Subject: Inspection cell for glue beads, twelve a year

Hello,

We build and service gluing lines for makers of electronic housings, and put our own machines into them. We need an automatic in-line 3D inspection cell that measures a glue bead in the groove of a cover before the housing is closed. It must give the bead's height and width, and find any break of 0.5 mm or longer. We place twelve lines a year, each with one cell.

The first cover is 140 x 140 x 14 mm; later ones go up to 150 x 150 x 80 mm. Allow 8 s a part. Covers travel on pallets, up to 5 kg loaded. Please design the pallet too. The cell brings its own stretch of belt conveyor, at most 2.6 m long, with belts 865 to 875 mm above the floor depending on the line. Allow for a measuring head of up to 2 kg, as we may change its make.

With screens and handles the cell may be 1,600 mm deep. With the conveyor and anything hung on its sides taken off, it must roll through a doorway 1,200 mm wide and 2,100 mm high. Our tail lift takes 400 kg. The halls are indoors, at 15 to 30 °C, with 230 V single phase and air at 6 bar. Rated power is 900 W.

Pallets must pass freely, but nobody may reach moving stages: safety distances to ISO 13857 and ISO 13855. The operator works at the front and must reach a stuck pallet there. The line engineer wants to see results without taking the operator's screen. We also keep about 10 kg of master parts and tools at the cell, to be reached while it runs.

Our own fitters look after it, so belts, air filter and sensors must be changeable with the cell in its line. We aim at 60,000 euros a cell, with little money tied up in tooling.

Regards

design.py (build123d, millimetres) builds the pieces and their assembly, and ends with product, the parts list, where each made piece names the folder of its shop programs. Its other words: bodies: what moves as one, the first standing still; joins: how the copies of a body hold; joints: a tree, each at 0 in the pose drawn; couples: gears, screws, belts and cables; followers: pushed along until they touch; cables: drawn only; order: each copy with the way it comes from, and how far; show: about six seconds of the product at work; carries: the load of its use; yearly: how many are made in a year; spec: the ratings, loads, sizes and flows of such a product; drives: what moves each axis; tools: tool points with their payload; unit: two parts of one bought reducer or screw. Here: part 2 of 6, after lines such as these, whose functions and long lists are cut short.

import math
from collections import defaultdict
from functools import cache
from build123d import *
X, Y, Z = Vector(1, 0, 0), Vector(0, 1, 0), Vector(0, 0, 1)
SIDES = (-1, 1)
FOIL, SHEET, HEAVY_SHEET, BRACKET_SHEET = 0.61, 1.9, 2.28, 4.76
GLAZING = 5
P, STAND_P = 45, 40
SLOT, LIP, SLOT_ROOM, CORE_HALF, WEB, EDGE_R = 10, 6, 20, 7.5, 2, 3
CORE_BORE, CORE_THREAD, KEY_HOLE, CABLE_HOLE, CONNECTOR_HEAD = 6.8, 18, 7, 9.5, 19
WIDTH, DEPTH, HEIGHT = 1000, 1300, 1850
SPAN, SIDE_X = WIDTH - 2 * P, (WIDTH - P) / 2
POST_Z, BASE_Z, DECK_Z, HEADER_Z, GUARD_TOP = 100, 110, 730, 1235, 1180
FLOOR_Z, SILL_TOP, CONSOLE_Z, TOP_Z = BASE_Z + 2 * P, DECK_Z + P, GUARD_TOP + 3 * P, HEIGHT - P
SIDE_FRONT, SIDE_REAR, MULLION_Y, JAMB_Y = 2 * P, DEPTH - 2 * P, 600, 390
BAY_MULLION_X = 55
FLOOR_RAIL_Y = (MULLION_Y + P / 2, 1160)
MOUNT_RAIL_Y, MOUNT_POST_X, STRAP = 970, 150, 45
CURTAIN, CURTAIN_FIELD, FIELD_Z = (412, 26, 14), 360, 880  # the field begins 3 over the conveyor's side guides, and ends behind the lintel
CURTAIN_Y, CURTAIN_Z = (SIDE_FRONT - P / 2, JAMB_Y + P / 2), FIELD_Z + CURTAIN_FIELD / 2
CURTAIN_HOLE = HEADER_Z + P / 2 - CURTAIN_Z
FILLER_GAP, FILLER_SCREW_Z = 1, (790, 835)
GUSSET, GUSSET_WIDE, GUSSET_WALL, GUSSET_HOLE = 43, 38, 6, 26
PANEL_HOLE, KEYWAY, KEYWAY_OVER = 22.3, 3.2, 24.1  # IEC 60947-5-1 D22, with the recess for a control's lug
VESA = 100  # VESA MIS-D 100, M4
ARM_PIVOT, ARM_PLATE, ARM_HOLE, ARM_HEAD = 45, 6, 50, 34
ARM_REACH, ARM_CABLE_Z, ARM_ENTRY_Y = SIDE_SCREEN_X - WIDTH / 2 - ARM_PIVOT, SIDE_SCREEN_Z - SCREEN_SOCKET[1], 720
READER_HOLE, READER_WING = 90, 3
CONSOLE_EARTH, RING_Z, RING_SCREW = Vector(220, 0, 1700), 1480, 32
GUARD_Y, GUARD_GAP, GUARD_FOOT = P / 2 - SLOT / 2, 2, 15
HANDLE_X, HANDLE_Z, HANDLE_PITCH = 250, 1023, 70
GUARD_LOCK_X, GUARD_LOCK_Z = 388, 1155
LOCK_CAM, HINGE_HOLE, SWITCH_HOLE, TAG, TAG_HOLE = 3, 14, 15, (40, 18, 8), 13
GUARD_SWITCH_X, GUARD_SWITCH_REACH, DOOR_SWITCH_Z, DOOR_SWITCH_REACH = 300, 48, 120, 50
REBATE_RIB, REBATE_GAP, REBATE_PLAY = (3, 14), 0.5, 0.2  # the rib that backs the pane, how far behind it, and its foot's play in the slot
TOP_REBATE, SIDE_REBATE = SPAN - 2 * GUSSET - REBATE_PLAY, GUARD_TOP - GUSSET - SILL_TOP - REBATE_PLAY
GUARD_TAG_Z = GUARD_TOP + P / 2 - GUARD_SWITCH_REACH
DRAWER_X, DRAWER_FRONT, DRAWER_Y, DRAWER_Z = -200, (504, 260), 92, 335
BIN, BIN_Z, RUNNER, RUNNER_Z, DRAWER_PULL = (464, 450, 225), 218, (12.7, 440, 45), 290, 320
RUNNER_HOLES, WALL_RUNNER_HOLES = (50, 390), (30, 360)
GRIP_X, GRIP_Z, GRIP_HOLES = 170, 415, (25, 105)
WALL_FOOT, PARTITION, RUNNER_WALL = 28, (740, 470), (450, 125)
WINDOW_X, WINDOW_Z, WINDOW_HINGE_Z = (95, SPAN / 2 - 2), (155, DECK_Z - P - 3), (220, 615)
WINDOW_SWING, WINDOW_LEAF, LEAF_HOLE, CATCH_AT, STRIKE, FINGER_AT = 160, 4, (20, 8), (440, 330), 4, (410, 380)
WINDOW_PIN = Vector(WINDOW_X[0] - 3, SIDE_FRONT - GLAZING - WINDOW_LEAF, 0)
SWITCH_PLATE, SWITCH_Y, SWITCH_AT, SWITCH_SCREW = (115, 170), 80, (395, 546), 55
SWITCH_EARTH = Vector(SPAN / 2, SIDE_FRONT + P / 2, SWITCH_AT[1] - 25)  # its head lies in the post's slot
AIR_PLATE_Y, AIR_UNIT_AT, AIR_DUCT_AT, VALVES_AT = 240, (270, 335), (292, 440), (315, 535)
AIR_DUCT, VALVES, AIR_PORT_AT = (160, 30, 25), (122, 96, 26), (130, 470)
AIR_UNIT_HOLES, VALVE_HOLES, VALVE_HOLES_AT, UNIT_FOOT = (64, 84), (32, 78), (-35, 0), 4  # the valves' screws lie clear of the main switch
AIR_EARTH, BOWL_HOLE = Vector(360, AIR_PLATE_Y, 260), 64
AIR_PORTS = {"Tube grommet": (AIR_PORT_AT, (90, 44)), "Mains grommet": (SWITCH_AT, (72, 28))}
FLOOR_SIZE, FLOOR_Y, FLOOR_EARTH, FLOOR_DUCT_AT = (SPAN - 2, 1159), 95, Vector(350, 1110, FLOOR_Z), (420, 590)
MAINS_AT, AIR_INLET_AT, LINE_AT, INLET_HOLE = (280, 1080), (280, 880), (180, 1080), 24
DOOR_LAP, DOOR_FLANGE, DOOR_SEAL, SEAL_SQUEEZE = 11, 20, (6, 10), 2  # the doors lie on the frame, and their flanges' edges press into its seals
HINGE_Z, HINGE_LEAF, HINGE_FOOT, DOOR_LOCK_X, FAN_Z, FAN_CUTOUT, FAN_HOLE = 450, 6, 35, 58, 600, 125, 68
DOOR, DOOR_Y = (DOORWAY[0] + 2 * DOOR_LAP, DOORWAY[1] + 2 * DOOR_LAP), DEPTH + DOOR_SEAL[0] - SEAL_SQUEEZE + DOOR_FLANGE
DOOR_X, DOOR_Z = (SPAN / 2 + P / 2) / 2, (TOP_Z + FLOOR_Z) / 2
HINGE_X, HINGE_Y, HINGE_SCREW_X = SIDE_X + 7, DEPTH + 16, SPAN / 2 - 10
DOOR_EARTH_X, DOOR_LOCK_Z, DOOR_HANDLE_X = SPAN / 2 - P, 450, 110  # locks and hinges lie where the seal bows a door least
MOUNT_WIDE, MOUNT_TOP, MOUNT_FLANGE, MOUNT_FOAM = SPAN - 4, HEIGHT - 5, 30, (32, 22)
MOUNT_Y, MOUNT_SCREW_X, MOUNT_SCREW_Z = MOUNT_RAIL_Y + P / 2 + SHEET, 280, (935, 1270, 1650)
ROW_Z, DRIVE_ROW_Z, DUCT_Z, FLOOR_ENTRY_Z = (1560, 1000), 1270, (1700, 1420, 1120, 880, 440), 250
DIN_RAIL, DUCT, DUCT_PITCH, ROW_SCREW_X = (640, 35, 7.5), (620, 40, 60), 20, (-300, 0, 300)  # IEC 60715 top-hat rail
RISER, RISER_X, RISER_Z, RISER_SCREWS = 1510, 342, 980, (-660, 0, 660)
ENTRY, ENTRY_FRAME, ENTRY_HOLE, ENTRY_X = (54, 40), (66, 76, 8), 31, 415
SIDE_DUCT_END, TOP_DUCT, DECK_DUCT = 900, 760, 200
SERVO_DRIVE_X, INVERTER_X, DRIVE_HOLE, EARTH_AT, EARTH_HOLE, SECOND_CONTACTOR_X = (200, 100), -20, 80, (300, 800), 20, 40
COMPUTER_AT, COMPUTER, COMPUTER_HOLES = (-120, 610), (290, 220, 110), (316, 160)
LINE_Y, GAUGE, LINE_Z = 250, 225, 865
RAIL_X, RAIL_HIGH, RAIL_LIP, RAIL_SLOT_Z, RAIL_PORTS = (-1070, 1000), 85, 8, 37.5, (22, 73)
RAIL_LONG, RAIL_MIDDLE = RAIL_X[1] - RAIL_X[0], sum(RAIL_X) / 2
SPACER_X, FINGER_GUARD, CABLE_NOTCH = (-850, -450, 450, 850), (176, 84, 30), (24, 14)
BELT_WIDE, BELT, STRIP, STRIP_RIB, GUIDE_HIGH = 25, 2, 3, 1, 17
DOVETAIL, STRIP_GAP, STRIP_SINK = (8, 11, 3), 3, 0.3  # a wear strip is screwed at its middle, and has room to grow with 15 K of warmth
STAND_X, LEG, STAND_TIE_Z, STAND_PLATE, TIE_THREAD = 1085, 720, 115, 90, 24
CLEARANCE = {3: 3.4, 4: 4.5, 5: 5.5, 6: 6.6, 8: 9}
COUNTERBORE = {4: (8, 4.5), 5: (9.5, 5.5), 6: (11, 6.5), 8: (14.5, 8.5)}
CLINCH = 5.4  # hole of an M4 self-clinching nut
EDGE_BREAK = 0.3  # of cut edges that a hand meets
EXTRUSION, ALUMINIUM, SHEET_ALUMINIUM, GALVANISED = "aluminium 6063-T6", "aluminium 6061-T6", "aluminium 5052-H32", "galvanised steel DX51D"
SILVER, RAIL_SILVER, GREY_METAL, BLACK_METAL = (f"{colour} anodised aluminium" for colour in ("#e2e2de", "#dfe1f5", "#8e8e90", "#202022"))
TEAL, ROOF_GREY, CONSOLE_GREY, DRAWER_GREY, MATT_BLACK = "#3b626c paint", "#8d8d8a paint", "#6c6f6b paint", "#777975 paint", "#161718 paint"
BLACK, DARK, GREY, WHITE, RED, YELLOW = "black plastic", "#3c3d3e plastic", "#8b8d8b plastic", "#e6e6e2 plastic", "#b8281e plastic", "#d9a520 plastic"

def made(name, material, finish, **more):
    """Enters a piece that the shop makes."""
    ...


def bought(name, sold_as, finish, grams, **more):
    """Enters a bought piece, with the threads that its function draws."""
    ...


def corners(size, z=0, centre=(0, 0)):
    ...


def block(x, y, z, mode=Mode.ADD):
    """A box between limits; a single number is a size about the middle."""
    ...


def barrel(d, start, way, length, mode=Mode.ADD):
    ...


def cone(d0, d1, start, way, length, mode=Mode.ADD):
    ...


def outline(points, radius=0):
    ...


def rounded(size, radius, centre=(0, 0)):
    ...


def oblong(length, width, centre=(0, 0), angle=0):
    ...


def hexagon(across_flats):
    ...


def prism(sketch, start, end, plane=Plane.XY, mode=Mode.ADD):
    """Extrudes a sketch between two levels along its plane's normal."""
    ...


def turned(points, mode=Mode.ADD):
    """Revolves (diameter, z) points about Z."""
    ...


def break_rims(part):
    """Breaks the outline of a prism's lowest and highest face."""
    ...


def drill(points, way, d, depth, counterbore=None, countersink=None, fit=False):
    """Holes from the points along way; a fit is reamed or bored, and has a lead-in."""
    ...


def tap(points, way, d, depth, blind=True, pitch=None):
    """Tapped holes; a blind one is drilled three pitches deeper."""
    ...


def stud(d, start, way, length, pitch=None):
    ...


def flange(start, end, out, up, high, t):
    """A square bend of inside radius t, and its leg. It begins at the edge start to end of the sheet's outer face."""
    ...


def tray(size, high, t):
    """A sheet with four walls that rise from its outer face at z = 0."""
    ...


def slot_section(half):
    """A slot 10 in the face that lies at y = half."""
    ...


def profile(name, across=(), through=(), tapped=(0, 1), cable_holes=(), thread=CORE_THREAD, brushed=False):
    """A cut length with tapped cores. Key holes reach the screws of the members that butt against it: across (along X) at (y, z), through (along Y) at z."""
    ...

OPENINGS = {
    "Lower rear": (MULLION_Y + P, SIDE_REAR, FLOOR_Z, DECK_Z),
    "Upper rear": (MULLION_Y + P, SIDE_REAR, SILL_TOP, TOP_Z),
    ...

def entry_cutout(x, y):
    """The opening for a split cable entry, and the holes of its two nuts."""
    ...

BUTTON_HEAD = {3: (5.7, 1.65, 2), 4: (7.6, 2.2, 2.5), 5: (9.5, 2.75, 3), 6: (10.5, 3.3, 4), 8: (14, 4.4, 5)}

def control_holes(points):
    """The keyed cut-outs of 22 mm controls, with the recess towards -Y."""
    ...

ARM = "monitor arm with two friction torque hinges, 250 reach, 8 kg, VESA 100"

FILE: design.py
@bought("Arm", ARM, GREY_METAL, 620)
def make_arm():
    with BuildPart() as part:
        prism(oblong(ARM_REACH + 30, 30, (ARM_REACH / 2, 0)), -20, 20)
        drill([(x, 0, 20) for x in (0, ARM_REACH)], -Z, 12.1, 40)
    return part.part


@bought("Arm head", ARM, GREY_METAL, 330)
def make_arm_head():
    with BuildPart() as part:
        prism(rounded((VESA + 18, VESA + 18), 8), ARM_HEAD - 4, ARM_HEAD, Plane.XZ)
        prism(oblong(ARM_HEAD + 15, 32, (0, (17 - ARM_HEAD) / 2), 90), -32, 32)
        block(P, (10 - ARM_HEAD, P), 40, Mode.SUBTRACT)
        barrel(12, (0, 0, -32), Z, 64)
        drill([(c.X, -ARM_HEAD, c.Y) for c in corners((VESA, VESA))], Y, CLEARANCE[4], 4)
    return part.part


def control_barrel():
    """The M22 barrel and the lug of a control, behind the panel's face at z = 0."""
    stud(22, (0, 0, 0), -Z, 16, pitch=1)
    block(KEYWAY - 0.3, (0, KEYWAY_OVER - PANEL_HOLE / 2 - 0.25), (-2, 0))


E_STOP = "emergency stop button 22 mm, mushroom 40, turn to release"


@bought("Stop collar", E_STOP, YELLOW, 25)
def make_stop_collar():
    with BuildPart() as part:
        turned([(0, 0), (60, 0), (60, 2), (38, 4), (34, 14), (0, 14)])
        control_barrel()
    return part.part


@bought("Stop mushroom", E_STOP, RED, 20)
def make_stop_mushroom():
    with BuildPart() as part:
        turned([(0, 14), (24, 14), (24, 21), (40, 24), (40, 34), (0, 34)])
        fillet(part.edges().filter_by(GeomType.CIRCLE).group_by(Axis.Z)[-1], 6)
    return part.part


@bought("Push button", "push button 22 mm, 24 V", DARK, 25)
def make_push_button():
    with BuildPart() as part:
        turned([(0, 0), (36, 0), (36, 9), (32, 13), (26, 13), (26, 10), (23, 10), (23, 15), (0, 15)])
        control_barrel()
    return part.part


KEY_SWITCH = "key switch 22 mm, 24 V, set-up or run"


@bought("Key switch", KEY_SWITCH, "chrome", 90)
def make_key_switch():
    with BuildPart() as part:
        turned([(0, 0), (50, 0), (50, 26), (44, 34), (18, 34), (18, 28), (0, 28)])
        control_barrel()
    return part.part


@bought("Key barrel", KEY_SWITCH, BLACK, 10)
def make_key_barrel():
    with BuildPart() as part:
        barrel(18, (0, 0, 28), Z, 7)
        block(2.5, 10, (30, 35), Mode.SUBTRACT)
    return part.part


@bought("Contact block", "contact block 24 V 2 A, two poles, with M22 fixing nut", BLACK, 35)
def make_contact_block():
    with BuildPart() as part:
        barrel(30, (0, 0, 0), Z, 16)
        prism(rounded((30, 42), 3), 16, 46)
        tap([(0, 0, 0)], Z, 22, 15, blind=False, pitch=1)
    return part.part


@bought("Badge reader", "RFID badge reader 24 V 1 W, flange mount", "#4c4a4a plastic", 160)
def make_badge_reader():
    with BuildPart() as part:
        prism(oblong(2 * READER_HOLE + 30, 14), 0, READER_WING)
        prism(rounded((112, 44), 6), 0, 30)
        chamfer(part.edges().group_by(Axis.Z)[-1], 3)
        prism(rounded((60, 24), 4), 29, 30, mode=Mode.SUBTRACT)
        drill([(s * READER_HOLE, 0) for s in SIDES], Z, CLEARANCE[5], READER_WING)
    return part.part


@made("Guard", "PC", "clear")
def make_guard():
    """Y is the height above the floor; the lower edge stands in the beam's slot."""
    half, top, bottom = SPAN / 2 - GUARD_GAP, GUARD_TOP - GUARD_GAP, SILL_TOP - GUARD_FOOT
    bevel = GUSSET + GUSSET_WALL
    right = [(half, bottom), (half, top - bevel), (half - bevel, top)]
    with BuildPart() as part:
        prism(outline(right + [(-x, y) for x, y in reversed(right)], 3), 0, GLAZING)
        drill([(s * HANDLE_X, HANDLE_Z + k * HANDLE_PITCH / 2, GLAZING) for s in SIDES for k in SIDES], -Z, CLEARANCE[5], GLAZING)
        drill([(s * GUARD_LOCK_X, GUARD_LOCK_Z, GLAZING) for s in SIDES], -Z, 16.5, GLAZING)
        drill([(s * GUARD_SWITCH_X + k * TAG_HOLE, GUARD_TAG_Z, GLAZING) for s in SIDES for k in SIDES], -Z, CLEARANCE[5], GLAZING)
    return part.part


@cache
def rebate_section():
    """Its foot hooks behind the lips of a slot in the face at y = 0. X points into the cabinet, and the pane lies before the rib."""
    (thick, high), neck, lip = REBATE_RIB, SLOT / 2 - REBATE_PLAY, -LIP - REBATE_PLAY
    leg = [(neck - WEB, -WEB), (neck - WEB, lip - WEB), (neck + 3, lip - WEB), (neck + 3, lip), (neck, lip), (neck, 0)]
    rib = [(SLOT, 0), (SLOT, WEB), (REBATE_GAP + thick, WEB), (REBATE_GAP + thick, high), (REBATE_GAP, high), (REBATE_GAP, 0)]
    return outline(leg + rib + [(-x, y) for x, y in reversed(leg)])


def rebate(length):
    with BuildPart() as part:
        extrude(rebate_section(), length, dir=Z)
    return part.part


@made("Top rebate", EXTRUSION, SILVER)
def make_top_rebate():
    """It backs the guard's upper edge from gusset to gusset.."""
    return rebate(TOP_REBATE)


@made("Side rebate", EXTRUSION, SILVER)
def make_side_rebate():
    """It backs a side of the guard, shut in between the beam and the gusset.."""
    return rebate(SIDE_REBATE)


def bridge_handle():
    half = HANDLE_PITCH / 2
    with BuildPart() as part:
        prism(outline([(-half - 10, 0), (half + 10, 0), (half + 8, 30), (-half - 8, 30)]), -9, 9, Plane.YZ)
        fillet(part.edges().filter_by(Axis.X).group_by(Axis.Z)[-1], 9)
        prism(rounded((2 * half - 16, 42), 6), -9, 9, Plane.YZ, Mode.SUBTRACT)
        tap([(0, s * half) for s in SIDES], Z, 5, 15)
    return part.part


@bought("Guard handle", "bridge handle 70, M5", "#4a4a48 plastic", 35)
def make_guard_handle():
    return bridge_handle()


def lock_housing(grip):
    """A quarter-turn lock, whose cam lies grip behind the panel's face at z = 0."""
    with BuildPart() as part:
        turned([(0, 0), (23, 0), (23, 2.5), (20, 5), (0, 5)])
        stud(16, (0, 0, 0), -Z, grip, pitch=1)
        barrel(10.1, (0, 0, 5), -Z, grip + 5, Mode.SUBTRACT)
        barrel(14.1, (0, 0, 5), -Z, 4, Mode.SUBTRACT)
    return part.part


def lock_spindle(grip):
    with BuildPart() as part:
        turned([(0, 5), (14, 5), (14, 1), (10, 1), (10, -grip), (0, -grip)])
        block(2, 14, (3, 5), Mode.SUBTRACT)
        tap([(0, 0, -grip)], Z, 5, 8)
        block(7, 7, (-grip - LOCK_CAM + 0.3, -grip))
        barrel(5, (0, 0, -grip), -Z, LOCK_CAM, Mode.SUBTRACT)
    return part.part


CAM_PLAY, CAM_RAMP = 0.5, (5, SEAL_SQUEEZE + 0.5)
GUARD_GRIP, DOOR_GRIP = P - GUARD_Y + CAM_PLAY, DOOR_Y - DEPTH + P / 2 - SLOT / 2  # the seal keeps a door's cams on the slot's lip
GUARD_LOCK, DOOR_LOCK = "quarter-turn lock M16 with detent, grip 28", "quarter-turn lock M16 with detent, grip 41.5"


@bought("Guard lock", GUARD_LOCK, DARK, 22)
def make_guard_lock():
    return lock_housing(GUARD_GRIP)


@bought("Guard lock spindle", GUARD_LOCK, DARK, 16)
def make_guard_lock_spindle():
    return lock_spindle(GUARD_GRIP)


@bought("Door lock", DOOR_LOCK, DARK, 30)
def make_door_lock():
    return lock_housing(DOOR_GRIP)


@bought("Door lock spindle", DOOR_LOCK, DARK, 22)
def make_door_lock_spindle():
    return lock_spindle(DOOR_GRIP)


@bought("Lock nut", "panel nut M16 x 1", "zinc steel", 6)
def make_lock_nut():
    with BuildPart() as part:
        prism(hexagon(20), 0, 4)
        tap([(0, 0, 0)], Z, 16, 4, blind=False, pitch=1)
    return part.part


@bought("Lock cam", "cam 45 for quarter-turn lock", "zinc steel", 18)
def make_lock_cam():
    with BuildPart() as part:
        prism(oblong(53, 16, (18.5, 0)), 0, LOCK_CAM)
        chamfer(part.edges().group_by(Axis.Z)[-1], *CAM_RAMP, reference=part.faces().sort_by(Axis.Z)[-1])  # the ramp that draws the door on to its seal
        barrel(16, (0, 0, 0), Z, LOCK_CAM)
        block(7, 7, 3 * LOCK_CAM, Mode.SUBTRACT)
    return part.part


def coded_switch(reach, deep):
    """Screwed to an inner slot at z = 0. Its head reaches past the profile, and is the stop on which its magnet holds the tag.."""
    with BuildPart() as part:
        prism(rounded((50, reach + 18), 3, (0, -reach / 2)), 0, 20)
        prism(rounded(TAG, 3, (0, -reach)), -deep, 0)
        drill([(s * SWITCH_HOLE, 0) for s in SIDES], Z, CLEARANCE[5], 20)
    return part.part


CODED_SWITCH = "coded RFID safety switch 24 V 1 W, ISO 14119 type 4, PL e, two monitored outputs, with door stop and 30 N magnet"


@bought("Guard switch", f"{CODED_SWITCH}, short head", DARK, 70)
def make_guard_switch():
    return coded_switch(GUARD_SWITCH_REACH, P - GUARD_Y - GLAZING - TAG[2])


@bought("Door switch", f"{CODED_SWITCH}, long head", DARK, 115)
def make_door_switch():
    return coded_switch(DOOR_SWITCH_REACH, DOOR_Y - DEPTH + P - SHEET - TAG[2])


@bought("Switch tag", "uniquely coded actuator with pole plate, for an RFID safety switch", "zinc steel", 25)
def make_switch_tag():
    with BuildPart() as part:
        prism(rounded(TAG, 3), 0, TAG[2])
        tap([(s * TAG_HOLE, 0) for s in SIDES], Z, 4, TAG[2], blind=False)
    return part.part


def one_way_screw(length):
    """The slot in its head drives it in."""
    with BuildPart() as part:
        turned([(0, 0), (8, 0), (8, 1.2), (5, 2.8), (0, 2.8)])
        stud(4, (0, 0, 0), -Z, length)
        block(8, 1, (1.4, 2.8), Mode.SUBTRACT)
        for s in SIDES:
            prism(outline([(0, 1.4), (s * 0.5, 1.4), (s * 4, 2.8), (0, 2.8)]), 0, s * 4, Plane.YZ, Mode.SUBTRACT)
    return part.part


ONE_WAY = "one-way pan head screw M4 x {}, which can't be undone, for interlock actuators to ISO 14119"


@bought("One-way screw M4x8", ONE_WAY.format(8), "stainless steel", 1.4)
def make_one_way_screw_m4x8():
    return one_way_screw(8)


@bought("One-way screw M4x12", ONE_WAY.format(12), "stainless steel", 1.7)
def make_one_way_screw_m4x12():
    return one_way_screw(12)


def curtain_stick():
    """It lies on a slot at z = 0 and looks along Y."""
    long, wide, thick = CURTAIN
    with BuildPart() as part:
        prism(rounded((wide, thick), 2, (0, thick / 2)), -long / 2, long / 2, Plane.YZ)
        block(CURTAIN_FIELD, (wide / 2 - 1, wide / 2), (4, thick - 4), Mode.SUBTRACT)
        for s in SIDES:
            barrel(8, (s * long / 2, 0, thick / 2), X * -s, 2, Mode.SUBTRACT)
        drill([(s * CURTAIN_HOLE, 0, thick) for s in SIDES], -Z, CLEARANCE[5], thick, counterbore=COUNTERBORE[5])
    return part.part


LIGHT_CURTAIN = "safety light curtain 24 V 2 W, IEC 61496 type 4, 14 mm resolution, 8 ms"


@bought("Curtain emitter", f"emitter of a {LIGHT_CURTAIN}", SILVER, 190)
def make_curtain_emitter():
    return curtain_stick()


@bought("Curtain receiver", f"receiver of a {LIGHT_CURTAIN}", SILVER, 200)
def make_curtain_receiver():
    return curtain_stick()


# Rear doors


def rear_door(brushed):
    """Z points into the cabinet and X to the hinges. One is fitted upside down."""
    with BuildPart() as part:
        tray(DOOR, DOOR_FLANGE, SHEET)
        if brushed:
            cut_faces = [face for face in part.faces() if any(math.isclose(edge.length, SHEET) for edge in face.edges())]
            chamfer([edge for face in cut_faces for edge in face.edges() if not math.isclose(edge.length, SHEET)], EDGE_BREAK)
        drill([(HINGE_SCREW_X - DOOR_X, s * HINGE_Z + k * HINGE_HOLE) for s in SIDES for k in SIDES], Z, CLEARANCE[5], SHEET)
        drill([(DOOR_LOCK_X - DOOR_X, s * DOOR_LOCK_Z) for s in SIDES], Z, 16.5, SHEET)
        drill([(DOOR_HANDLE_X - DOOR_X, s * HANDLE_PITCH / 2) for s in SIDES], Z, CLEARANCE[5], SHEET)
        drill([(DOOR_EARTH_X - DOOR_X, 0)] + [(DOOR_SWITCH_REACH - DOOR_X, DOOR_SWITCH_Z + s * TAG_HOLE) for s in SIDES], Z, CLEARANCE[4], SHEET)
        prism(rounded((FAN_CUTOUT, FAN_CUTOUT), 3, (0, FAN_Z)), 0, SHEET, mode=Mode.SUBTRACT)
        drill(corners((2 * FAN_HOLE, 2 * FAN_HOLE), 0, (0, FAN_Z)), Z, CLEARANCE[4], SHEET)
    return part.part


@made("Door", SHEET_ALUMINIUM, TEAL)
def make_door():
    return rear_door(brushed=True)


@bought("Door seal", "self-adhesive soft EPDM foam seal 6 x 10, as a frame", "black rubber", 40, material="EPDM foam")
def make_door_seal():
    """A face seal on the frame round a doorway. The edges of the door's flanges come down on its middle and squeeze it by a third; each lock draws with about 45 N."""
    thick, wide = DOOR_SEAL
    with BuildPart() as part:
        block(DOOR[0] - SHEET + wide, DOOR[1] - SHEET + wide, (0, thick))
        block(DOOR[0] - SHEET - wide, DOOR[1] - SHEET - wide, (0, thick), Mode.SUBTRACT)
    return part.part


@bought("Door handle", "bridge handle 70, M5, black", BLACK, 35)
def make_door_handle():
    return bridge_handle()


HINGE = "cranked hinge for slot 10 and a lay-on door 24 proud, 180 degrees"


@bought("Frame leaf", HINGE, BLACK, 55)
def make_frame_leaf():
    """The pin lies along Y, and X points away from the door. A foot under each end of the pin stands on the post's slot."""
    post, slot = DEPTH - HINGE_Y, SIDE_X - HINGE_X
    with BuildPart() as part:
        for s in SIDES:
            block((slot - 6, HINGE_LEAF), (s * 12.1, s * (HINGE_FOOT + 8)), (post, post + 5))
            block(2 * HINGE_LEAF, (s * 12.1, s * 25), (post, 0))
            barrel(2 * HINGE_LEAF, (0, s * 12.1, 0), Y * s, 12.9)
        barrel(6, (0, -25, 0), Y, 50)
        drill([(slot, s * HINGE_FOOT, post) for s in SIDES], Z, CLEARANCE[5], 5)
    return part.part


@bought("Door leaf", HINGE, BLACK, 45)
def make_door_leaf():
    """The pin lies along Y, and the leaf on the door's face towards X."""
    face, screw = DOOR_Y - HINGE_Y, HINGE_X - HINGE_SCREW_X
    with BuildPart() as part:
        block((2 * HINGE_LEAF, screw + 10), 50, (face, face + HINGE_LEAF))
        prism(outline([(0, 4), (0, -4), (2 * HINGE_LEAF + 3, face), (2 * HINGE_LEAF + 3, face + HINGE_LEAF), (2 * HINGE_LEAF - 2, face + HINGE_LEAF)]), -12, 12, Plane.XZ)
        barrel(2 * HINGE_LEAF, (0, -12, 0), Y, 24)
        barrel(6.1, (0, -25, 0), Y, 50, Mode.SUBTRACT)
        drill([(screw, s * HINGE_HOLE, face + HINGE_LEAF) for s in SIDES], -Z, CLEARANCE[5], HINGE_LEAF, countersink=11.2)
    return part.part


def vent(behind):
    with BuildPart() as part:
        prism(rounded((150, 150), 6), 0, 13)
        block(FAN_CUTOUT - 3, FAN_CUTOUT - 3, (-behind, 0))
        barrel(FAN_CUTOUT - 10, (0, 0, 2), -Z, behind + 2, Mode.SUBTRACT)
        with GridLocations(0, 12, 1, 9):
            Box(112, 6, 26, mode=Mode.SUBTRACT)
        tap(corners((2 * FAN_HOLE, 2 * FAN_HOLE)), Z, 4, 9.5)
    return part.part


@bought("Filter fan", "filter fan 24 V 5 W, cut-out 125", "#c9cbc8 plastic", 450)
def make_filter_fan():
    return vent(50)


@bought("Outlet filter", "outlet filter, cut-out 125", "#c9cbc8 plastic", 150)
def make_outlet_filter():
    return vent(14)


# Lower bays

FLOOR_TOP = FLOOR_Z + SHEET
BIN_Y = DRAWER_Y + SHEET

WALL_X = BIN[0] / 2 + RUNNER[0]
WALL_Y = BIN_Y + 44
WALL_SCREW = WALL_FOOT - 11
CORNER_Z, CORNER_HOLE = GRIP_Z - sum(GRIP_HOLES) / 2, 25
PARTITION_SCREWS, RUNNER_WALL_SCREWS = (60, 370, 680), (60, 350)  # along the wall
AIR_PLATE_X = (DRAWER_X + WALL_X + SHEET, SPAN / 2 - 6)
AIR_SCREW_Y, AIR_WING = AIR_PLATE_Y + SHEET - WALL_SCREW, 104
AIR_FOOT_X, AIR_SIDE_Z = (140, 410), (540, 640)
AIR_MODULE, AIR_AXIS = 64, 36
FLOOR_SCREWS = [(x, SIDE_FRONT + P / 2) for x in (150, 400)] + [(x, y) for x in (-380, -50, 380) for y in FLOOR_RAIL_Y]
FLOOR_DUCT_SCREWS = [(FLOOR_DUCT_AT[0], FLOOR_DUCT_AT[1] + y) for y in ROW_SCREW_X]
MOUNT_FEET = [(x, MOUNT_Y - SHEET + WALL_SCREW) for x in (-MOUNT_SCREW_X, 0, MOUNT_SCREW_X - 50)]


def floor_fixings():
    """Where the partition, the runner wall and the air plate stand on the floor."""
    return (
        [(DRAWER_X + WALL_X + WALL_SCREW, WALL_Y + y) for y in PARTITION_SCREWS],
        [(DRAWER_X - WALL_X - SHEET + WALL_SCREW, WALL_Y + y) for y in RUNNER_WALL_SCREWS],
        [(x, AIR_SCREW_Y) for x in AIR_FOOT_X],
    )


def floor_nuts():
    inlets = [(x, y + s * INLET_HOLE) for x, y in (MAINS_AT, AIR_INLET_AT, LINE_AT) for s in SIDES]
    return [p for group in floor_fixings() for p in group] + FLOOR_DUCT_SCREWS + MOUNT_FEET + inlets


@made("Floor", GALVANISED, "zinc steel")
def make_floor():
    with BuildPart() as part:
        prism(rounded(FLOOR_SIZE, 3, (0, FLOOR_Y + FLOOR_SIZE[1] / 2)), 0, SHEET)
        block((BAY_MULLION_X - 2, BAY_MULLION_X + P + 2), (0, SIDE_FRONT + P + 2), 3 * SHEET, Mode.SUBTRACT)
        drill(FLOOR_SCREWS, Z, CLEARANCE[5], SHEET)
        drill([MAINS_AT, AIR_INLET_AT, LINE_AT], Z, 32, SHEET)
        drill([(AIR_UNIT_AT[0], AIR_PLATE_Y - AIR_AXIS)], Z, BOWL_HOLE, SHEET)  # the filter's bowl drains and comes off through it
        drill([(FLOOR_EARTH.X, FLOOR_EARTH.Y)], Z, CLEARANCE[4], SHEET)
        drill(floor_nuts(), Z, CLINCH, SHEET)
    return part.part


def bay_wall(size, feet):
    """Its outer face is at x = 0, its foot points along X."""
    block((0, SHEET), (0, size[0]), (2 * SHEET, size[1]))
    flange((0, 0, 2 * SHEET), (0, size[0], 2 * SHEET), -Z, X, WALL_FOOT, SHEET)
    drill([(WALL_SCREW, y, 0) for y in feet], Z, CLEARANCE[4], SHEET)
    drill([(0, y, RUNNER_Z - FLOOR_TOP) for y in WALL_RUNNER_HOLES], X, CLEARANCE[4], SHEET)


@made("Partition", SHEET_ALUMINIUM, MATT_BLACK)
def make_partition():
    with BuildPart() as part:
        bay_wall(PARTITION, PARTITION_SCREWS)
        drill([(0, AIR_SCREW_Y - WALL_Y, z - FLOOR_TOP) for z in AIR_SIDE_Z], X, CLEARANCE[4], SHEET)
    return part.part


@made("Runner wall", SHEET_ALUMINIUM, MATT_BLACK)
def make_runner_wall():
    with BuildPart() as part:
        bay_wall(RUNNER_WALL, RUNNER_WALL_SCREWS)
    return part.part


def grip_holes():
    return [(s * GRIP_X, GRIP_Z - down) for s in SIDES for down in GRIP_HOLES]


@made("Bin", SHEET_ALUMINIUM, MATT_BLACK)
def make_bin():
    with BuildPart() as part:
        tray(BIN, BIN[2], SHEET)
        drill([(x, -BIN[1] / 2, z - BIN_Z) for x, z in grip_holes()], Y, CLEARANCE[5], SHEET)
        for s in SIDES:
            drill([(s * BIN[0] / 2, y - BIN[1] / 2, RUNNER_Z - BIN_Z) for y in RUNNER_HOLES], X * -s, CLEARANCE[4], SHEET)
            drill([(s * BIN[0] / 2, SHEET + WALL_SCREW - BIN[1] / 2, CORNER_Z + k * CORNER_HOLE - BIN_Z) for k in SIDES], X * -s, CLEARANCE[4], SHEET)
    return part.part


@made("Bin corner", SHEET_ALUMINIUM, MATT_BLACK)
def make_bin_corner():
    """It leads the pull on a grip into the bin's side wall, which is at x = 0.."""
    grip, half = GRIP_X - BIN[0] / 2 + SHEET, (GRIP_HOLES[1] - GRIP_HOLES[0]) / 2
    with BuildPart() as part:
        block((grip - 12, -2 * SHEET), 2 * (half + 12), (0, SHEET))
        flange((-2 * SHEET, -half - 12, 0), (-2 * SHEET, half + 12, 0), X, Z, WALL_FOOT, SHEET)
        drill([(grip, s * half) for s in SIDES], Z, CLEARANCE[5], SHEET)
        drill([(0, s * CORNER_HOLE, WALL_SCREW) for s in SIDES], -X, CLINCH, SHEET)
    return part.part


@made("Drawer front", SHEET_ALUMINIUM, DRAWER_GREY)
def make_drawer_front():
    with BuildPart() as part:
        prism(rounded(DRAWER_FRONT, 3), 0, SHEET)
        break_rims(part)
        drill([(x, z - DRAWER_Z) for x, z in grip_holes()], Z, CLEARANCE[5], SHEET)
    return part.part


GRIP_THICK = 16


@made("Drawer grip", "acetal (POM)", "#565854 plastic")
def make_drawer_grip():
    """A wedge with a hooked top; X points out of the drawer."""
    with BuildPart() as part:
        prism(outline([(0, 0), (52, 0), (52, -10), (38, -16), (22, -130), (0, -130)], 4), 0, GRIP_THICK)
        tap([(0, -down, GRIP_THICK / 2) for down in GRIP_HOLES], X, 5, 14)
    return part.part


RUNNERS = "telescopic runner 440 with hold-in detent, 320 stroke, 35 kg"


@bought("Outer runner", RUNNERS, "zinc steel", 330)
def make_outer_runner():
    """The drawer's wall is at x = 0, and the runner begins at its front."""
    wide, long, high = RUNNER
    with BuildPart() as part:
        block((1, wide), (0, long), high)
        block((0, 7), (0, long), 24.2, Mode.SUBTRACT)
        block((3.4, 7), (0, long), 34.2, Mode.SUBTRACT)
        block((5, 7), (long - DRAWER_PULL - 20, long - DRAWER_PULL - 10), (7, 11))
        tap([(wide, WALL_Y - BIN_Y + y, 0) for y in WALL_RUNNER_HOLES], -X, 4, wide - 7, blind=False)
    return part.part


@bought("Inner runner", RUNNERS, "zinc steel", 210)
def make_inner_runner():
    long = RUNNER[1]
    with BuildPart() as part:
        block((0, 6.9), (0, long), 24)
        block((3.5, 6.9), (0, long), 34)
        block((4.8, 7), (long - DRAWER_PULL - 20, long - 10), (6.8, 11.2), Mode.SUBTRACT)
        tap([(0, y, 0) for y in RUNNER_HOLES], X, 4, 6.9, blind=False)
    return part.part


WINDOW_LEAF_SCREWS = [(WINDOW_PIN.X + LEAF_HOLE[0], z + s * LEAF_HOLE[1]) for z in WINDOW_HINGE_Z for s in SIDES]


@made("Window", "PC", "clear")
def make_window():
    """The door to the air unit; Y is the height above the floor. It is cut away round the main switch, and to swing past the gusset."""
    (left, right), (bottom, top), notch = WINDOW_X, WINDOW_Z, SPAN / 2 - SWITCH_PLATE[0] - 3
    low, high = (SWITCH_AT[1] + s * (SWITCH_PLATE[1] / 2 + 3) for s in SIDES)
    with BuildPart() as part:
        prism(outline([(left, bottom), (right, bottom), (right, low), (notch, low), (notch, high), (right, high), (right - top + high, top), (left, top)], 4), 0, GLAZING)
        drill([(x, z, GLAZING) for x, z in WINDOW_LEAF_SCREWS + [CATCH_AT]], -Z, CLEARANCE[5], GLAZING)
        drill([(*FINGER_AT, GLAZING)], -Z, 24, GLAZING)
    return part.part


WINDOW_HINGE = "cranked die-cast hinge 54 x 30 for slot 10 and a 5 mm pane"
LEAF_SCREW_X = BAY_MULLION_X + P / 2 - WINDOW_PIN.X


@bought("Mullion leaf", WINDOW_HINGE, "aluminium", 22)
def make_mullion_leaf():
    """The pin lies along Y; a lug in the slot keeps the leaf from turning."""
    face = -WINDOW_LEAF - GLAZING
    with BuildPart() as part:
        block((LEAF_SCREW_X - 9.5, -WINDOW_LEAF - 0.5), 30, (face, face + WINDOW_LEAF))
        block((LEAF_SCREW_X - 4.9, LEAF_SCREW_X + 4.9), 30, (face - 2, face))
        for s in SIDES:
            barrel(2 * WINDOW_LEAF, (0, s * 7.6, 0), Y * s, 7.4)
            block((-WINDOW_LEAF - 2, 0), (s * 7.6, s * 15), (face, -1))
        barrel(4, (0, -15, 0), Y, 30)
        drill([(LEAF_SCREW_X, 0, face - 2)], Z, CLEARANCE[5], WINDOW_LEAF + 2)
    return part.part


@bought("Pane leaf", WINDOW_HINGE, "aluminium", 26)
def make_pane_leaf():
    with BuildPart() as part:
        block((WINDOW_LEAF + 0.5, 30), 30, (-WINDOW_LEAF, 2))
        barrel(2 * WINDOW_LEAF, (0, -7.5, 0), Y, 15)
        block((0, WINDOW_LEAF + 0.5), 15, (0.5 - WINDOW_LEAF, 2))
        barrel(4.1, (0, -7.5, 0), Y, 15, Mode.SUBTRACT)
        tap([(LEAF_HOLE[0], s * LEAF_HOLE[1], -WINDOW_LEAF) for s in SIDES], Z, 4, WINDOW_LEAF + 2, blind=False)
    return part.part


@bought("Window catch", "magnetic catch 20 N for slot 10", GREY, 30)
def make_window_catch():
    """It lies on a slot along X at z = 0, and its magnet looks along -Y.."""
    with BuildPart() as part:
        block(24, (STRIKE - P / 2, 9), (0, 25))
        block(24, SLOT - 0.2, (-2, 0))
        drill([(0, 0, 25)], -Z, CLEARANCE[5], 27, counterbore=(11, 20))
    return part.part


@bought("Catch plate", "steel strike 20 x 4 for a magnetic catch, tapped M5", "zinc steel", 9)
def make_catch_plate():
    with BuildPart() as part:
        barrel(20, (0, 0, 0), Z, STRIKE)
        tap([(0, 0, 0)], Z, 5, STRIKE, blind=False)
    return part.part


@made("Switch plate", SHEET_ALUMINIUM, "#4a4b48 paint")
def make_switch_plate():
    """Z points into the cabinet; the flange's outer face is at x = 0."""
    wide, high = SWITCH_PLATE
    with BuildPart() as part:
        block((-wide, -2 * HEAVY_SHEET), high, (0, HEAVY_SHEET))
        flange((-2 * HEAVY_SHEET, -high / 2, 0), (-2 * HEAVY_SHEET, high / 2, 0), X, Z, SIDE_FRONT + P - SWITCH_Y - 5, HEAVY_SHEET)
        control_holes([(SWITCH_AT[0] - SPAN / 2, 0)])
        drill([(0, s * SWITCH_SCREW, SIDE_FRONT + P / 2 - SWITCH_Y) for s in SIDES], -X, CLEARANCE[5], HEAVY_SHEET)
        drill([(0, SWITCH_AT[1] - SWITCH_EARTH.Z, SWITCH_EARTH.Y - SWITCH_Y)], -X, CLEARANCE[4], HEAVY_SHEET)
    return part.part


SWITCH_HANDLE = "padlockable red and yellow handle for a main switch, 22 mm"


@bought("Switch escutcheon", SWITCH_HANDLE, "#b39422 plastic", 40)
def make_switch_escutcheon():
    with BuildPart() as part:
        prism(rounded((68, 68), 8), 0, 7)
        control_barrel()
    return part.part


@bought("Switch knob", SWITCH_HANDLE, "#9c2a22 plastic", 40)
def make_switch_knob():
    with BuildPart() as part:
        turned([(0, 7), (60, 7), (58, 19), (0, 19)])
        prism(oblong(64, 14), 19, 38)
    return part.part


@bought("Main switch", "main switch 230 V 20 A, two poles, shrouded, with M22 fixing nut", DARK, 180)
def make_main_switch():
    with BuildPart() as part:
        barrel(34, (0, 0, 0), Z, 16)
        prism(rounded((52, 70), 4), 16, 70)
        tap([(0, 0, 0)], Z, 22, 15, blind=False, pitch=1)
    return part.part


def air_fixings():
    """The screws of the service unit, the duct and the valves, as (x, z)."""
    unit, valves = corners(AIR_UNIT_HOLES, 0, AIR_UNIT_AT), corners(VALVE_HOLES, 0, tuple(Vector(VALVES_AT) + VALVE_HOLES_AT))
    duct = [(AIR_DUCT_AT[0] + s * (AIR_DUCT[0] / 2 - 20), AIR_DUCT_AT[1]) for s in SIDES]
    return [(c.X, c.Y) for c in unit], duct, [(c.X, c.Y) for c in valves]


@made("Air plate", GALVANISED, "#c4c5c2 paint")
def make_air_plate():
    """Its back is at y = 0 and its foot at z = 0; foot, flange and wing point forward."""
    left, right, top = AIR_PLATE_X[0] + 2 * SHEET, AIR_PLATE_X[1] - 2 * SHEET, PARTITION[1]
    unit, duct, valves = ([(x, 0, z - FLOOR_TOP) for x, z in group] for group in air_fixings())
    with BuildPart() as part:
        block((left, right), (-SHEET, 0), (2 * SHEET, top))
        block((left, left + WALL_FOOT), (-SHEET, 0), (0, 5 * SHEET), Mode.SUBTRACT)
        for start, end in ((left + WALL_FOOT, AIR_UNIT_AT[0] - BOWL_HOLE / 2), (AIR_UNIT_AT[0] + BOWL_HOLE / 2, right)):
            flange((start, 0, 2 * SHEET), (end, 0, 2 * SHEET), -Z, -Y, WALL_FOOT, SHEET)
        block((AIR_UNIT_AT[0] - BOWL_HOLE / 2, AIR_UNIT_AT[0] + BOWL_HOLE / 2), (-SHEET, 0), (0, 5 * SHEET), Mode.SUBTRACT)
        flange((left, 0, 5 * SHEET), (left, 0, top), -X, -Y, WALL_FOOT, SHEET)
        flange((right, 0, 2 * SHEET), (right, 0, top), X, -Y, AIR_WING, SHEET)
        drill([(x, -WALL_SCREW, 0) for x in AIR_FOOT_X], Z, CLEARANCE[4], SHEET)
        drill([(AIR_EARTH.X, 0, AIR_EARTH.Z - FLOOR_TOP)], -Y, CLEARANCE[4], SHEET)
        for (x, z), size in AIR_PORTS.values():
            prism(oblong(*size, (x, z - FLOOR_TOP), 90), 0, SHEET, Plane.XZ, Mode.SUBTRACT)
        drill(unit + duct + valves, -Y, CLINCH, SHEET)
        drill([(AIR_PLATE_X[0], -WALL_SCREW, z - FLOOR_TOP) for z in AIR_SIDE_Z], X, CLINCH, SHEET)
    return part.part


def oval_grommet(name):
    """Its flange lies under z = 0, and its neck passes the sheet."""
    long, wide = AIR_PORTS[name][1]
    with BuildPart() as part:
        prism(oblong(long + 6, wide + 6, angle=90), -2, 0)
        prism(oblong(long + 0.3, wide + 0.3, angle=90), 0, SHEET + 2)
        prism(oblong(long - 4, wide - 4, angle=90), -2, SHEET + 2, mode=Mode.SUBTRACT)
    return part.part


@bought("Tube grommet", "oval rubber grommet for a hole 90 x 44", "black rubber", 5, material="rubber EPDM")
def make_tube_grommet():
    return oval_grommet("Tube grommet")


@bought("Mains grommet", "oval rubber grommet for a hole 72 x 28", "black rubber", 4, material="rubber EPDM")
def make_mains_grommet():
    return oval_grommet("Mains grommet")


@bought("Cable ring", "cable ring 76 x 40 for slotted profile, M5", BLACK, 18)
def make_cable_ring():
    """It stands on z = 0, with its screw towards -Y.."""
    with BuildPart() as part:
        prism(rounded((48, 84), 6, (0, 42)), -8, 8, Plane.YZ)
        block(16, (-RING_SCREW - 8, 0), (0, 4))
        prism(rounded((40, 76), 3, (0, 42)), -8, 8, Plane.YZ, Mode.SUBTRACT)
        drill([(0, -RING_SCREW)], Z, CLEARANCE[5], 4)
    return part.part


AIR_UNIT = "air service unit G1/4: lockable valve, filter regulator, 24 V dump valve, pressure switch and gauge, on two wall brackets"


@bought("Air unit", AIR_UNIT, "#b9bbba plastic", 1250)
def make_air_unit():
    """Three modules on a back at z = 0; Y is up."""
    with BuildPart() as part:
        block(3 * AIR_MODULE - 10, 40, (0, AIR_AXIS + 20))
        for k in (-1, 0, 1):
            prism(rounded((AIR_MODULE - 6, 62), 6, (k * AIR_MODULE, 0)), 6, 2 * AIR_AXIS - 6)
        barrel(42, (0, -31, AIR_AXIS), -Y, 75)
        cone(42, 14, (0, -106, AIR_AXIS), -Y, 16)
        barrel(36, (0, 31, AIR_AXIS), Y, 30)
        block((AIR_MODULE - 16, AIR_MODULE + 16), (31, 62), (20, 52))
        barrel(14, (AIR_MODULE, -31, AIR_AXIS), -Y, 60)
        for s in SIDES:
            barrel(14, (s * (1.5 * AIR_MODULE - 5), 0, AIR_AXIS), X * s, 14)
        for s in SIDES:
            prism(rounded((14, AIR_UNIT_HOLES[1] + 14), 3, (s * AIR_UNIT_HOLES[0] / 2, 0)), 0, UNIT_FOOT)
        drill(corners(AIR_UNIT_HOLES), Z, CLEARANCE[4], UNIT_FOOT)
    return part.part


@bought("Air valve knob", AIR_UNIT, "#a8323c plastic", 25)
def make_air_valve_knob():
    with BuildPart() as part:
        barrel(46, (-AIR_MODULE, 31, AIR_AXIS), Y, 22)
        block((-AIR_MODULE - 24, -AIR_MODULE + 24), (53, 68), (AIR_AXIS - 6, AIR_AXIS + 6))
    return part.part


@bought("Air silencer", AIR_UNIT, "white plastic", 20)
def make_air_silencer():
    with BuildPart() as part:
        cone(38, 14, (-AIR_MODULE, -31, AIR_AXIS), -Y, 24)
        barrel(14, (-AIR_MODULE, -55, AIR_AXIS), -Y, 34)
    return part.part


@bought("Air gauge", AIR_UNIT, "white plastic", 50)
def make_air_gauge():
    with BuildPart() as part:
        barrel(40, (AIR_MODULE + 10, -24, 2 * AIR_AXIS - 6), Z, 18)
        barrel(34, (AIR_MODULE + 10, -24, 2 * AIR_AXIS + 10), Z, 2, Mode.SUBTRACT)
    return part.part


def front_holes(points, thick):
    """A unit on z = 0 is screwed on from the front: the heads lie in counterbores, on a floor of UNIT_FOOT."""
    drill([Vector(point) + Z * thick for point in points], -Z, CLEARANCE[4], thick, counterbore=(8.5, thick - UNIT_FOOT))


@bought("Valve manifold", "valve manifold 24 V 4 W, one 5/3 valve with closed centre and two 3/2 valves, push-in 6", WHITE, 620)
def make_valve_manifold():
    with BuildPart() as part:
        block(VALVES[0], VALVES[1], (0, VALVES[2]))
        for k in (-1, 0, 1):
            prism(rounded((20, 92), 2, (24 + k * 22, 0)), 26, 58)
        prism(rounded((34, 60), 3, (-38, 0)), 26, 44)
        for k in range(4):
            barrel(12, (k * 20 - 10, 48, 14), Y, 8)
        front_holes(corners(VALVE_HOLES, 0, VALVE_HOLES_AT), VALVES[2])
    return part.part


def wire_duct(size, screws, d=4, gaps=()):
    """A comb-walled duct with its lid, along X; the lid has holes over the screws, and fingers are broken out at the gaps."""
    length, wide, high = size
    with BuildPart() as part:
        block(length, wide, (0, high))
        block(length, wide - 4, (2, high - 2), Mode.SUBTRACT)
        with Locations((0, 0, high / 2)):
            with GridLocations(DUCT_PITCH, 0, (length - 30) // DUCT_PITCH | 1, 1):
                Box(12, wide, high - 14, mode=Mode.SUBTRACT)
        for x in gaps:
            block((x - DUCT_PITCH, x + DUCT_PITCH), wide, (7, high - 4), Mode.SUBTRACT)
        drill([(x, 0, high) for x in screws], -Z, CLEARANCE[d], high, counterbore=(BUTTON_HEAD[d][0] + 1.4, 2))
    return part.part


@bought("Short duct", "slotted wiring duct 30 x 25, 160 long", GREY, 35)
def make_short_duct():
    return wire_duct(AIR_DUCT, [s * (AIR_DUCT[0] / 2 - 20) for s in SIDES])


def inlet(d, high):
    """A flanged connector on the floor, plugged from below.."""
    with BuildPart() as part:
        prism(oblong(2 * INLET_HOLE + 14, 38, angle=90), 0, 3)
        barrel(d, (0, 0, 3), Z, high)
        barrel(30, (0, 0, 0), -Z, 24)
        barrel(22, (0, 0, -24), Z, 18, Mode.SUBTRACT)
        block(3, (9, 12), (-24, -6))
        drill([(0, s * INLET_HOLE) for s in SIDES], Z, CLEARANCE[4], 3)
    return part.part


@bought("Mains inlet", "flanged mains inlet 230 V 16 A, L N PE, keyed, with cord clamp", "#2a56a0 plastic", 70)
def make_mains_inlet():
    return inlet(30, 40)


@bought("Air inlet", "flanged bulkhead air coupling G1/4, push-in 8", "brass", 110)
def make_air_inlet():
    return inlet(18, 24)


@bought("Line socket", "flanged line handshake and Ethernet socket 24 V, keyed", BLACK, 50)
def make_line_socket():
    return inlet(26, 30)


@bought("Computer", "fanless industrial computer 24 V 90 W, two Ethernet ports, two display ports, USB", "#33363a paint", 5200)
def make_computer():
    with BuildPart() as part:
        prism(rounded((COMPUTER_HOLES[0] + 20, COMPUTER_HOLES[1] + 30), 5), 0, 3)
        block(COMPUTER[0], COMPUTER[1], (0, COMPUTER[2]))
        with Locations((0, 0, COMPUTER[2])):
            with GridLocations(16, 0, 17, 1):
                Box(9, COMPUTER[1], 36, mode=Mode.SUBTRACT)
        with Locations((0, -COMPUTER[1] / 2, 32)):
            with GridLocations(2 * DUCT_PITCH, 0, 6, 1):
                Box(18, 2, 46, mode=Mode.SUBTRACT)
        drill(corners(COMPUTER_HOLES), Z, CLEARANCE[4], 3)
    return part.part


# Switchgear: Z points out of the mounting plate and Y up

LEVELS = (*DUCT_Z, FLOOR_ENTRY_Z)
TOP, GANTRY, DECK, LOW, FLOOR = 0, 2, 3, 4, 5  # levels at which cables leave the risers
ENTRIES = [(side * ENTRY_X, LEVELS[level]) for side, level in ((-1, TOP), (1, TOP), (1, GANTRY), (-1, DECK), (1, DECK), (1, FLOOR))]
RAIL_SCREWS = [(s * MOUNT_SCREW_X, z + P / 2) for s in SIDES for z in (DECK_Z, TOP_Z)]
POST_SCREWS = [(s * MOUNT_POST_X, z) for s in SIDES for z in MOUNT_SCREW_Z]
DRIVE_SCREWS = [(x, DRIVE_ROW_Z + s * DRIVE_HOLE) for x in (*SERVO_DRIVE_X, INVERTER_X) for s in SIDES] + [(c.X, c.Y) for c in corners(COMPUTER_HOLES, 0, COMPUTER_AT)]
EARTH_SCREWS = [(EARTH_AT[0], EARTH_AT[1] + s * EARTH_HOLE) for s in SIDES]
MOUNT_NUTS = [(x, z) for x in ROW_SCREW_X for z in ROW_Z + DUCT_Z] + [(s * RISER_X, RISER_Z + z) for s in SIDES for z in RISER_SCREWS] + DRIVE_SCREWS + EARTH_SCREWS


@made("Mounting plate", GALVANISED, "zinc steel")
def make_mounting_plate():
    """The front wall of the switch room, from floor to roof, on two rails and two posts. Y is the height above the floor, and X points left."""
    half, bottom = MOUNT_WIDE / 2 - 2 * SHEET, FLOOR_TOP + 2 * SHEET
    with BuildPart() as part:
        block(2 * half, (bottom, MOUNT_TOP), (0, SHEET))
        flange((-half, bottom, 0), (half, bottom, 0), -Y, Z, MOUNT_FLANGE, SHEET)
        for s in SIDES:
            flange((s * half, bottom, 0), (s * half, MOUNT_TOP, 0), X * s, Z, MOUNT_FLANGE, SHEET)
        drill([(-x, z) for x, z in RAIL_SCREWS + POST_SCREWS], Z, CLEARANCE[8], SHEET)
        drill([(-x, z) for x, z in MOUNT_NUTS], Z, CLINCH, SHEET)
        drill([(-x, FLOOR_TOP, WALL_SCREW) for x, _ in MOUNT_FEET], Y, CLEARANCE[4], SHEET)
        for x, z in ENTRIES:
            entry_cutout(-x, z)
    return part.part


def foam_strip(name):
    """It stands on a side panel at x = 0, and the mounting plate's flange squeezes it by a quarter."""
    _, _, bottom, top = OPENINGS[name]
    with BuildPart() as part:
        block((0, MOUNT_FOAM[0]), MOUNT_FOAM[1], top - bottom)
    return part.part


@bought("Lower foam", "self-adhesive EPDM foam strip 22 x 32, 530 long", "black rubber", 45, material="EPDM foam")
def make_lower_foam():
    return foam_strip("Lower rear")


@bought("Upper foam", "self-adhesive EPDM foam strip 22 x 32, 1030 long", "black rubber", 90, material="EPDM foam")
def make_upper_foam():
    return foam_strip("Upper rear")


@bought("Cable entry", "split cable entry frame with slit rubber grommets, IP54, for leads with plugs, cut-out 54 x 40", BLACK, 40)
def make_cable_entry():
    with BuildPart() as part:
        prism(rounded(ENTRY_FRAME, 4), 0, ENTRY_FRAME[2])
        prism(rounded(ENTRY, 3), 0, ENTRY_FRAME[2], mode=Mode.SUBTRACT)  # its grommets fill this opening and grip the cables
        drill([(0, s * ENTRY_HOLE) for s in SIDES], Z, CLEARANCE[4], ENTRY_FRAME[2])
    return part.part


@bought("Top-hat rail", "top-hat rail IEC 60715 35 x 7.5, 640 long", "zinc steel", 210)
def make_top_hat_rail():
    long, wide, high = DIN_RAIL
    right = [(13.5, 0), (13.5, high - 1), (wide / 2, high - 1), (wide / 2, high), (12.5, high), (12.5, 1)]
    with BuildPart() as part:
        prism(outline(right + [(-y, z) for y, z in reversed(right)]), -long / 2, long / 2, Plane.YZ)
        drill([(x, 0) for x in ROW_SCREW_X], Z, CLEARANCE[4], 1)
    return part.part


@bought("Long duct", "slotted wiring duct 40 x 60, 620 long", GREY, 270)
def make_long_duct():
    return wire_duct(DUCT, ROW_SCREW_X)


@bought("Riser duct", "slotted wiring duct 40 x 60, 1510 long", GREY, 650)
def make_riser_duct():
    return wire_duct((RISER, *DUCT[1:]), RISER_SCREWS, gaps=[z - RISER_Z for z in LEVELS])


SIDE_DUCTS = {TOP: ("Top duct", TOP_DUCT, TOP_Z + P / 2), DECK: ("Deck duct", DECK_DUCT, DECK_Z + P / 2)}


def side_duct_screws(length):
    return [s * (length / 2 - 2 * DUCT_PITCH) for s in SIDES]


@bought("Top duct", "slotted wiring duct 40 x 60, 760 long", GREY, 330)
def make_top_duct():
    return wire_duct((TOP_DUCT, *DUCT[1:]), side_duct_screws(TOP_DUCT), 5)


@bought("Deck duct", "slotted wiring duct 40 x 60, 200 long", GREY, 90)
def make_deck_duct():
    return wire_duct((DECK_DUCT, *DUCT[1:]), side_duct_screws(DECK_DUCT), 5)


def rail_module(wide, high, deep, terminals):
    """A case with a clip foot for the top-hat rail, and a row of terminals on each shoulder."""
    _, rail_wide, rail_high = DIN_RAIL
    with BuildPart() as part:
        block(wide, high, (3, 52))
        block(wide, high - 36, (52, deep))
        block(wide, 27.4, (0, rail_high), Mode.SUBTRACT)
        block(wide, rail_wide, (rail_high - 1, rail_high), Mode.SUBTRACT)
        with Locations((0, 0, 52)):
            with GridLocations(wide / terminals, high - 18, terminals, 2):
                Box(4, 6, 8, mode=Mode.SUBTRACT)
    return part.part


MODULES = {  # x, row, wide, high, deep, terminals
    "Breakers": (280, 0, 72, 90, 76, 4),
    "Power supply": (180, 0, 62, 124, 124, 4),
    "Contactor": (100, 0, 45, 80, 90, 3),
    "Safety relay": (-40, 0, 90, 100, 114, 8),
    "Controller": (-160, 0, 130, 100, 76, 10),
    "Network switch": (-280, 0, 32, 100, 80, 2),
    "Power terminals": (200, 1, 110, 60, 56, 10),
    "Signal terminals": (-120, 1, 128, 60, 56, 20),  # two strips, one on each side of x
}


@bought("Breakers", "circuit breakers 230 V C10 and C6 with residual-current trip, rail clip", WHITE, 480)
def make_breakers():
    return rail_module(*MODULES["Breakers"][2:])


@bought("Power supply", "power supply 230 V to 24 V 10 A, rail clip", "#aeb2b6 paint", 900)
def make_power_supply():
    return rail_module(*MODULES["Power supply"][2:])


@bought("Contactor", "safety contactor 230 V 12 A, 24 V coil, mirror contact, rail clip", DARK, 480)
def make_contactor():
    return rail_module(*MODULES["Contactor"][2:])


@bought("Safety relay", "configurable safety relay 24 V with two expansions, 36 safe inputs, 8 safe outputs, 2 lamp outputs, 12 ms, four-sensor muting of two light curtains with direction check, time-out and override, monitored manual reset, contactor feedback, rail clip", YELLOW, 500)
def make_safety_relay():
    return rail_module(*MODULES["Safety relay"][2:])


@bought("Controller", "PLC 24 V 12 W, 24 inputs, 16 outputs, two motion axes, rail clip", "#4c5a64 plastic", 520)
def make_controller():
    return rail_module(*MODULES["Controller"][2:])


@bought("Network switch", "Ethernet switch 24 V 3 W, five ports, rail clip", "#4c5a64 plastic", 220)
def make_network_switch():
    return rail_module(*MODULES["Network switch"][2:])


@bought("Power terminals", "terminal strip 230 V 16 A, ten ways with earth terminals, rail clip", GREY, 160)
def make_power_terminals():
    return rail_module(*MODULES["Power terminals"][2:])


@bought("Signal terminals", "fused sensor terminal strip 24 V, twenty ways, rail clip", GREY, 190)
def make_signal_terminals():
    return rail_module(*MODULES["Signal terminals"][2:])


DRIVE_HIGH = 140


def motor_drive(wide, deep):
    with BuildPart() as part:
        block(wide, 2 * DRIVE_HOLE + 16, (0, 3))
        block(wide, DRIVE_HIGH, (0, deep))
        for y in (-42, 0, 42):
            block(wide / 3, (y - 14, y + 14), (deep - 6, deep), Mode.SUBTRACT)
        drill([(0, s * DRIVE_HOLE) for s in SIDES], Z, CLEARANCE[4], 3)
    return part.part


@bought("Servo drive", "servo drive 230 V 200 W, 1.6 A, 5.8 A peak, safe stop 1 and safe torque off, encoder output A/B", "#2d2f33 plastic", 900)
def make_servo_drive():
    return motor_drive(56, 150)


@bought("Inverter", "frequency inverter 230 V 0.2 kW, 1.5 A, safe torque off", "#2d2f33 plastic", 750)
def make_inverter():
    return motor_drive(70, 130)


@bought("Earth bar", "earth terminal bar with studs", "brass", 60)
def make_earth_bar():
    with BuildPart() as part:
        block(14, 52, (0, 3))
        block(14, 28, (0, 30))
        drill([(0, s * EARTH_HOLE) for s in SIDES], Z, CLEARANCE[4], 3)
    return part.part


# Conveyor


@cache
def rail_section():
    """Y is up from the underside, and X points to the outside of the conveyor."""
    half, side = P / 2, P / 2 - WEB
    narrow, wide, deep = DOVETAIL
    with BuildSketch() as section:
        add(outline([(-half, 0), (half, 0), (half, RAIL_HIGH + RAIL_LIP), (side, RAIL_HIGH + RAIL_LIP), (side, RAIL_HIGH), (-half, RAIL_HIGH)], 0.5))
        with Locations(Location((0, half, 0), 180), *(Location((0, RAIL_SLOT_Z, 0), s * 90) for s in SIDES)):
            add(slot_section(half), mode=Mode.SUBTRACT)
        add(outline([(-narrow / 2, RAIL_HIGH), (-wide / 2, RAIL_HIGH - deep), (wide / 2, RAIL_HIGH - deep), (narrow / 2, RAIL_HIGH)]), mode=Mode.SUBTRACT)
        floor, boss = RAIL_SLOT_Z + SLOT_ROOM / 2 + WEB, RAIL_PORTS[1] - CORE_HALF
        right = [(CORE_HALF - WEB, RAIL_PORTS[0] + CORE_HALF), (CORE_HALF - WEB, floor - 5), (CORE_HALF + 3, floor), (side, floor), (side, RAIL_HIGH - 3), (CORE_HALF + 1, RAIL_HIGH - 3), (CORE_HALF - 1, boss)]
        add(outline(right + [(-x, y) for x, y in reversed(right)]), mode=Mode.SUBTRACT)  # the belt returns through this room
        for s in SIDES:
            add(outline([(s * x, y) for x, y in ((side, WEB), (side, 25.5), (8, 25.5), (8, 16.5), (12, 12), (12, WEB))]), mode=Mode.SUBTRACT)
        with Locations(*((0, z) for z in RAIL_PORTS)):
            Circle(CORE_BORE / 2, mode=Mode.SUBTRACT)
    return section.sketch


@made("Conveyor rail", EXTRUSION, RAIL_SILVER)
def make_conveyor_rail():
    with BuildPart() as part:
        extrude(rail_section(), RAIL_LONG)
        break_rims(part)
        drill([(-P / 2, RAIL_SLOT_Z, RAIL_LONG / 2 + x) for x in SPACER_X], X, KEY_HOLE, P)
        tap([(0, RAIL_HIGH - DOVETAIL[2], RAIL_LONG / 2)], -Y, 4, 7, blind=False)
        for end in (0, 1):
            tap([(0, z, end * RAIL_LONG) for z in RAIL_PORTS], Z * (1 - 2 * end), 8, CORE_THREAD, blind=False)
    return part.part


@cache
def strip_section():
    """The belt's channel, the pallet's side guide, and a dovetail for the rail."""
    narrow, wide, deep = DOVETAIL[0] - 0.4, DOVETAIL[1] - 0.6, DOVETAIL[2] - 0.2
    inner, outer = BELT_WIDE / 2 + 0.5, P / 2 - WEB - 0.2
    return outline([(-P / 2, 0), (-narrow / 2, 0), (-wide / 2, -deep), (wide / 2, -deep), (narrow / 2, 0), (outer, 0), (outer, GUIDE_HIGH), (inner + 2, GUIDE_HIGH), (inner, GUIDE_HIGH - 2), (inner, STRIP), (-inner, STRIP), (-inner, STRIP + STRIP_RIB), (-P / 2, STRIP + STRIP_RIB)])


@made("Wear strip", "HDPE", "#9a9aa6 plastic")
def make_wear_strip():
    with BuildPart() as part:
        extrude(strip_section(), RAIL_LONG - 2 * STRIP_GAP, dir=Z)
        drill([(0, STRIP, RAIL_LONG / 2 - STRIP_GAP)], -Y, CLEARANCE[4], STRIP + DOVETAIL[2], countersink=8.96 + 2 * STRIP_SINK)
    return part.part


@made("Rail spacer", EXTRUSION, SILVER)
def make_rail_spacer():
    return profile("Rail spacer")


@made("End tie", EXTRUSION, SILVER)
def make_end_tie():
    return profile("End tie", thread=TIE_THREAD)


@made("Finger guard", SHEET_ALUMINIUM, SILVER)
def make_finger_guard():
    """A channel that shuts the gap between the rails under a light curtain, from 4 below the pallets to 2 above the sill. Leads pass the notch at its rear. Y is up from the spacer's slot.."""
    wide, high, lip = FINGER_GUARD
    top = LINE_Z - 4 - SILL_TOP - RAIL_SLOT_Z
    bottom, notch = top - high, wide / 2 - CABLE_NOTCH[0]
    with BuildPart() as part:
        block(wide, (bottom + 2 * SHEET, top - 2 * SHEET), (0, SHEET))
        block((notch, wide), (bottom, bottom + CABLE_NOTCH[1]), (0, SHEET), Mode.SUBTRACT)
        flange((-wide / 2, top - 2 * SHEET, 0), (wide / 2, top - 2 * SHEET, 0), Y, Z, lip, SHEET)
        flange((-wide / 2, bottom + 2 * SHEET, 0), (notch, bottom + 2 * SHEET, 0), -Y, Z, lip, SHEET)
        drill([(s * wide / 4, 0) for s in SIDES], Z, CLEARANCE[5], SHEET)
    return part.part

@made("Filler plate", SHEET_ALUMINIUM, SILVER)
def make_filler_plate():
    """It shuts the slot between a front post and the front rail, from the sill up to the curtain's field. X is to the rear and Y up.."""
    y, (long, wide, _) = CURTAIN_Y[0], CURTAIN
    front, step, rear = y - wide / 2, y + wide / 2 + FILLER_GAP, LINE_Y - (GAUGE + P) / 2 - FILLER_GAP
    bottom, low, top = SILL_TOP - 10, CURTAIN_Z - long / 2 - FILLER_GAP, FIELD_Z - 3
    with BuildPart() as part:
        prism(outline([(front, bottom), (rear, bottom), (rear, top), (step, top), (step, low), (front, low)], 2), 0, SHEET)
        drill([(y, z) for z in FILLER_SCREW_Z], Z, CLEARANCE[5], SHEET)
    return part.part
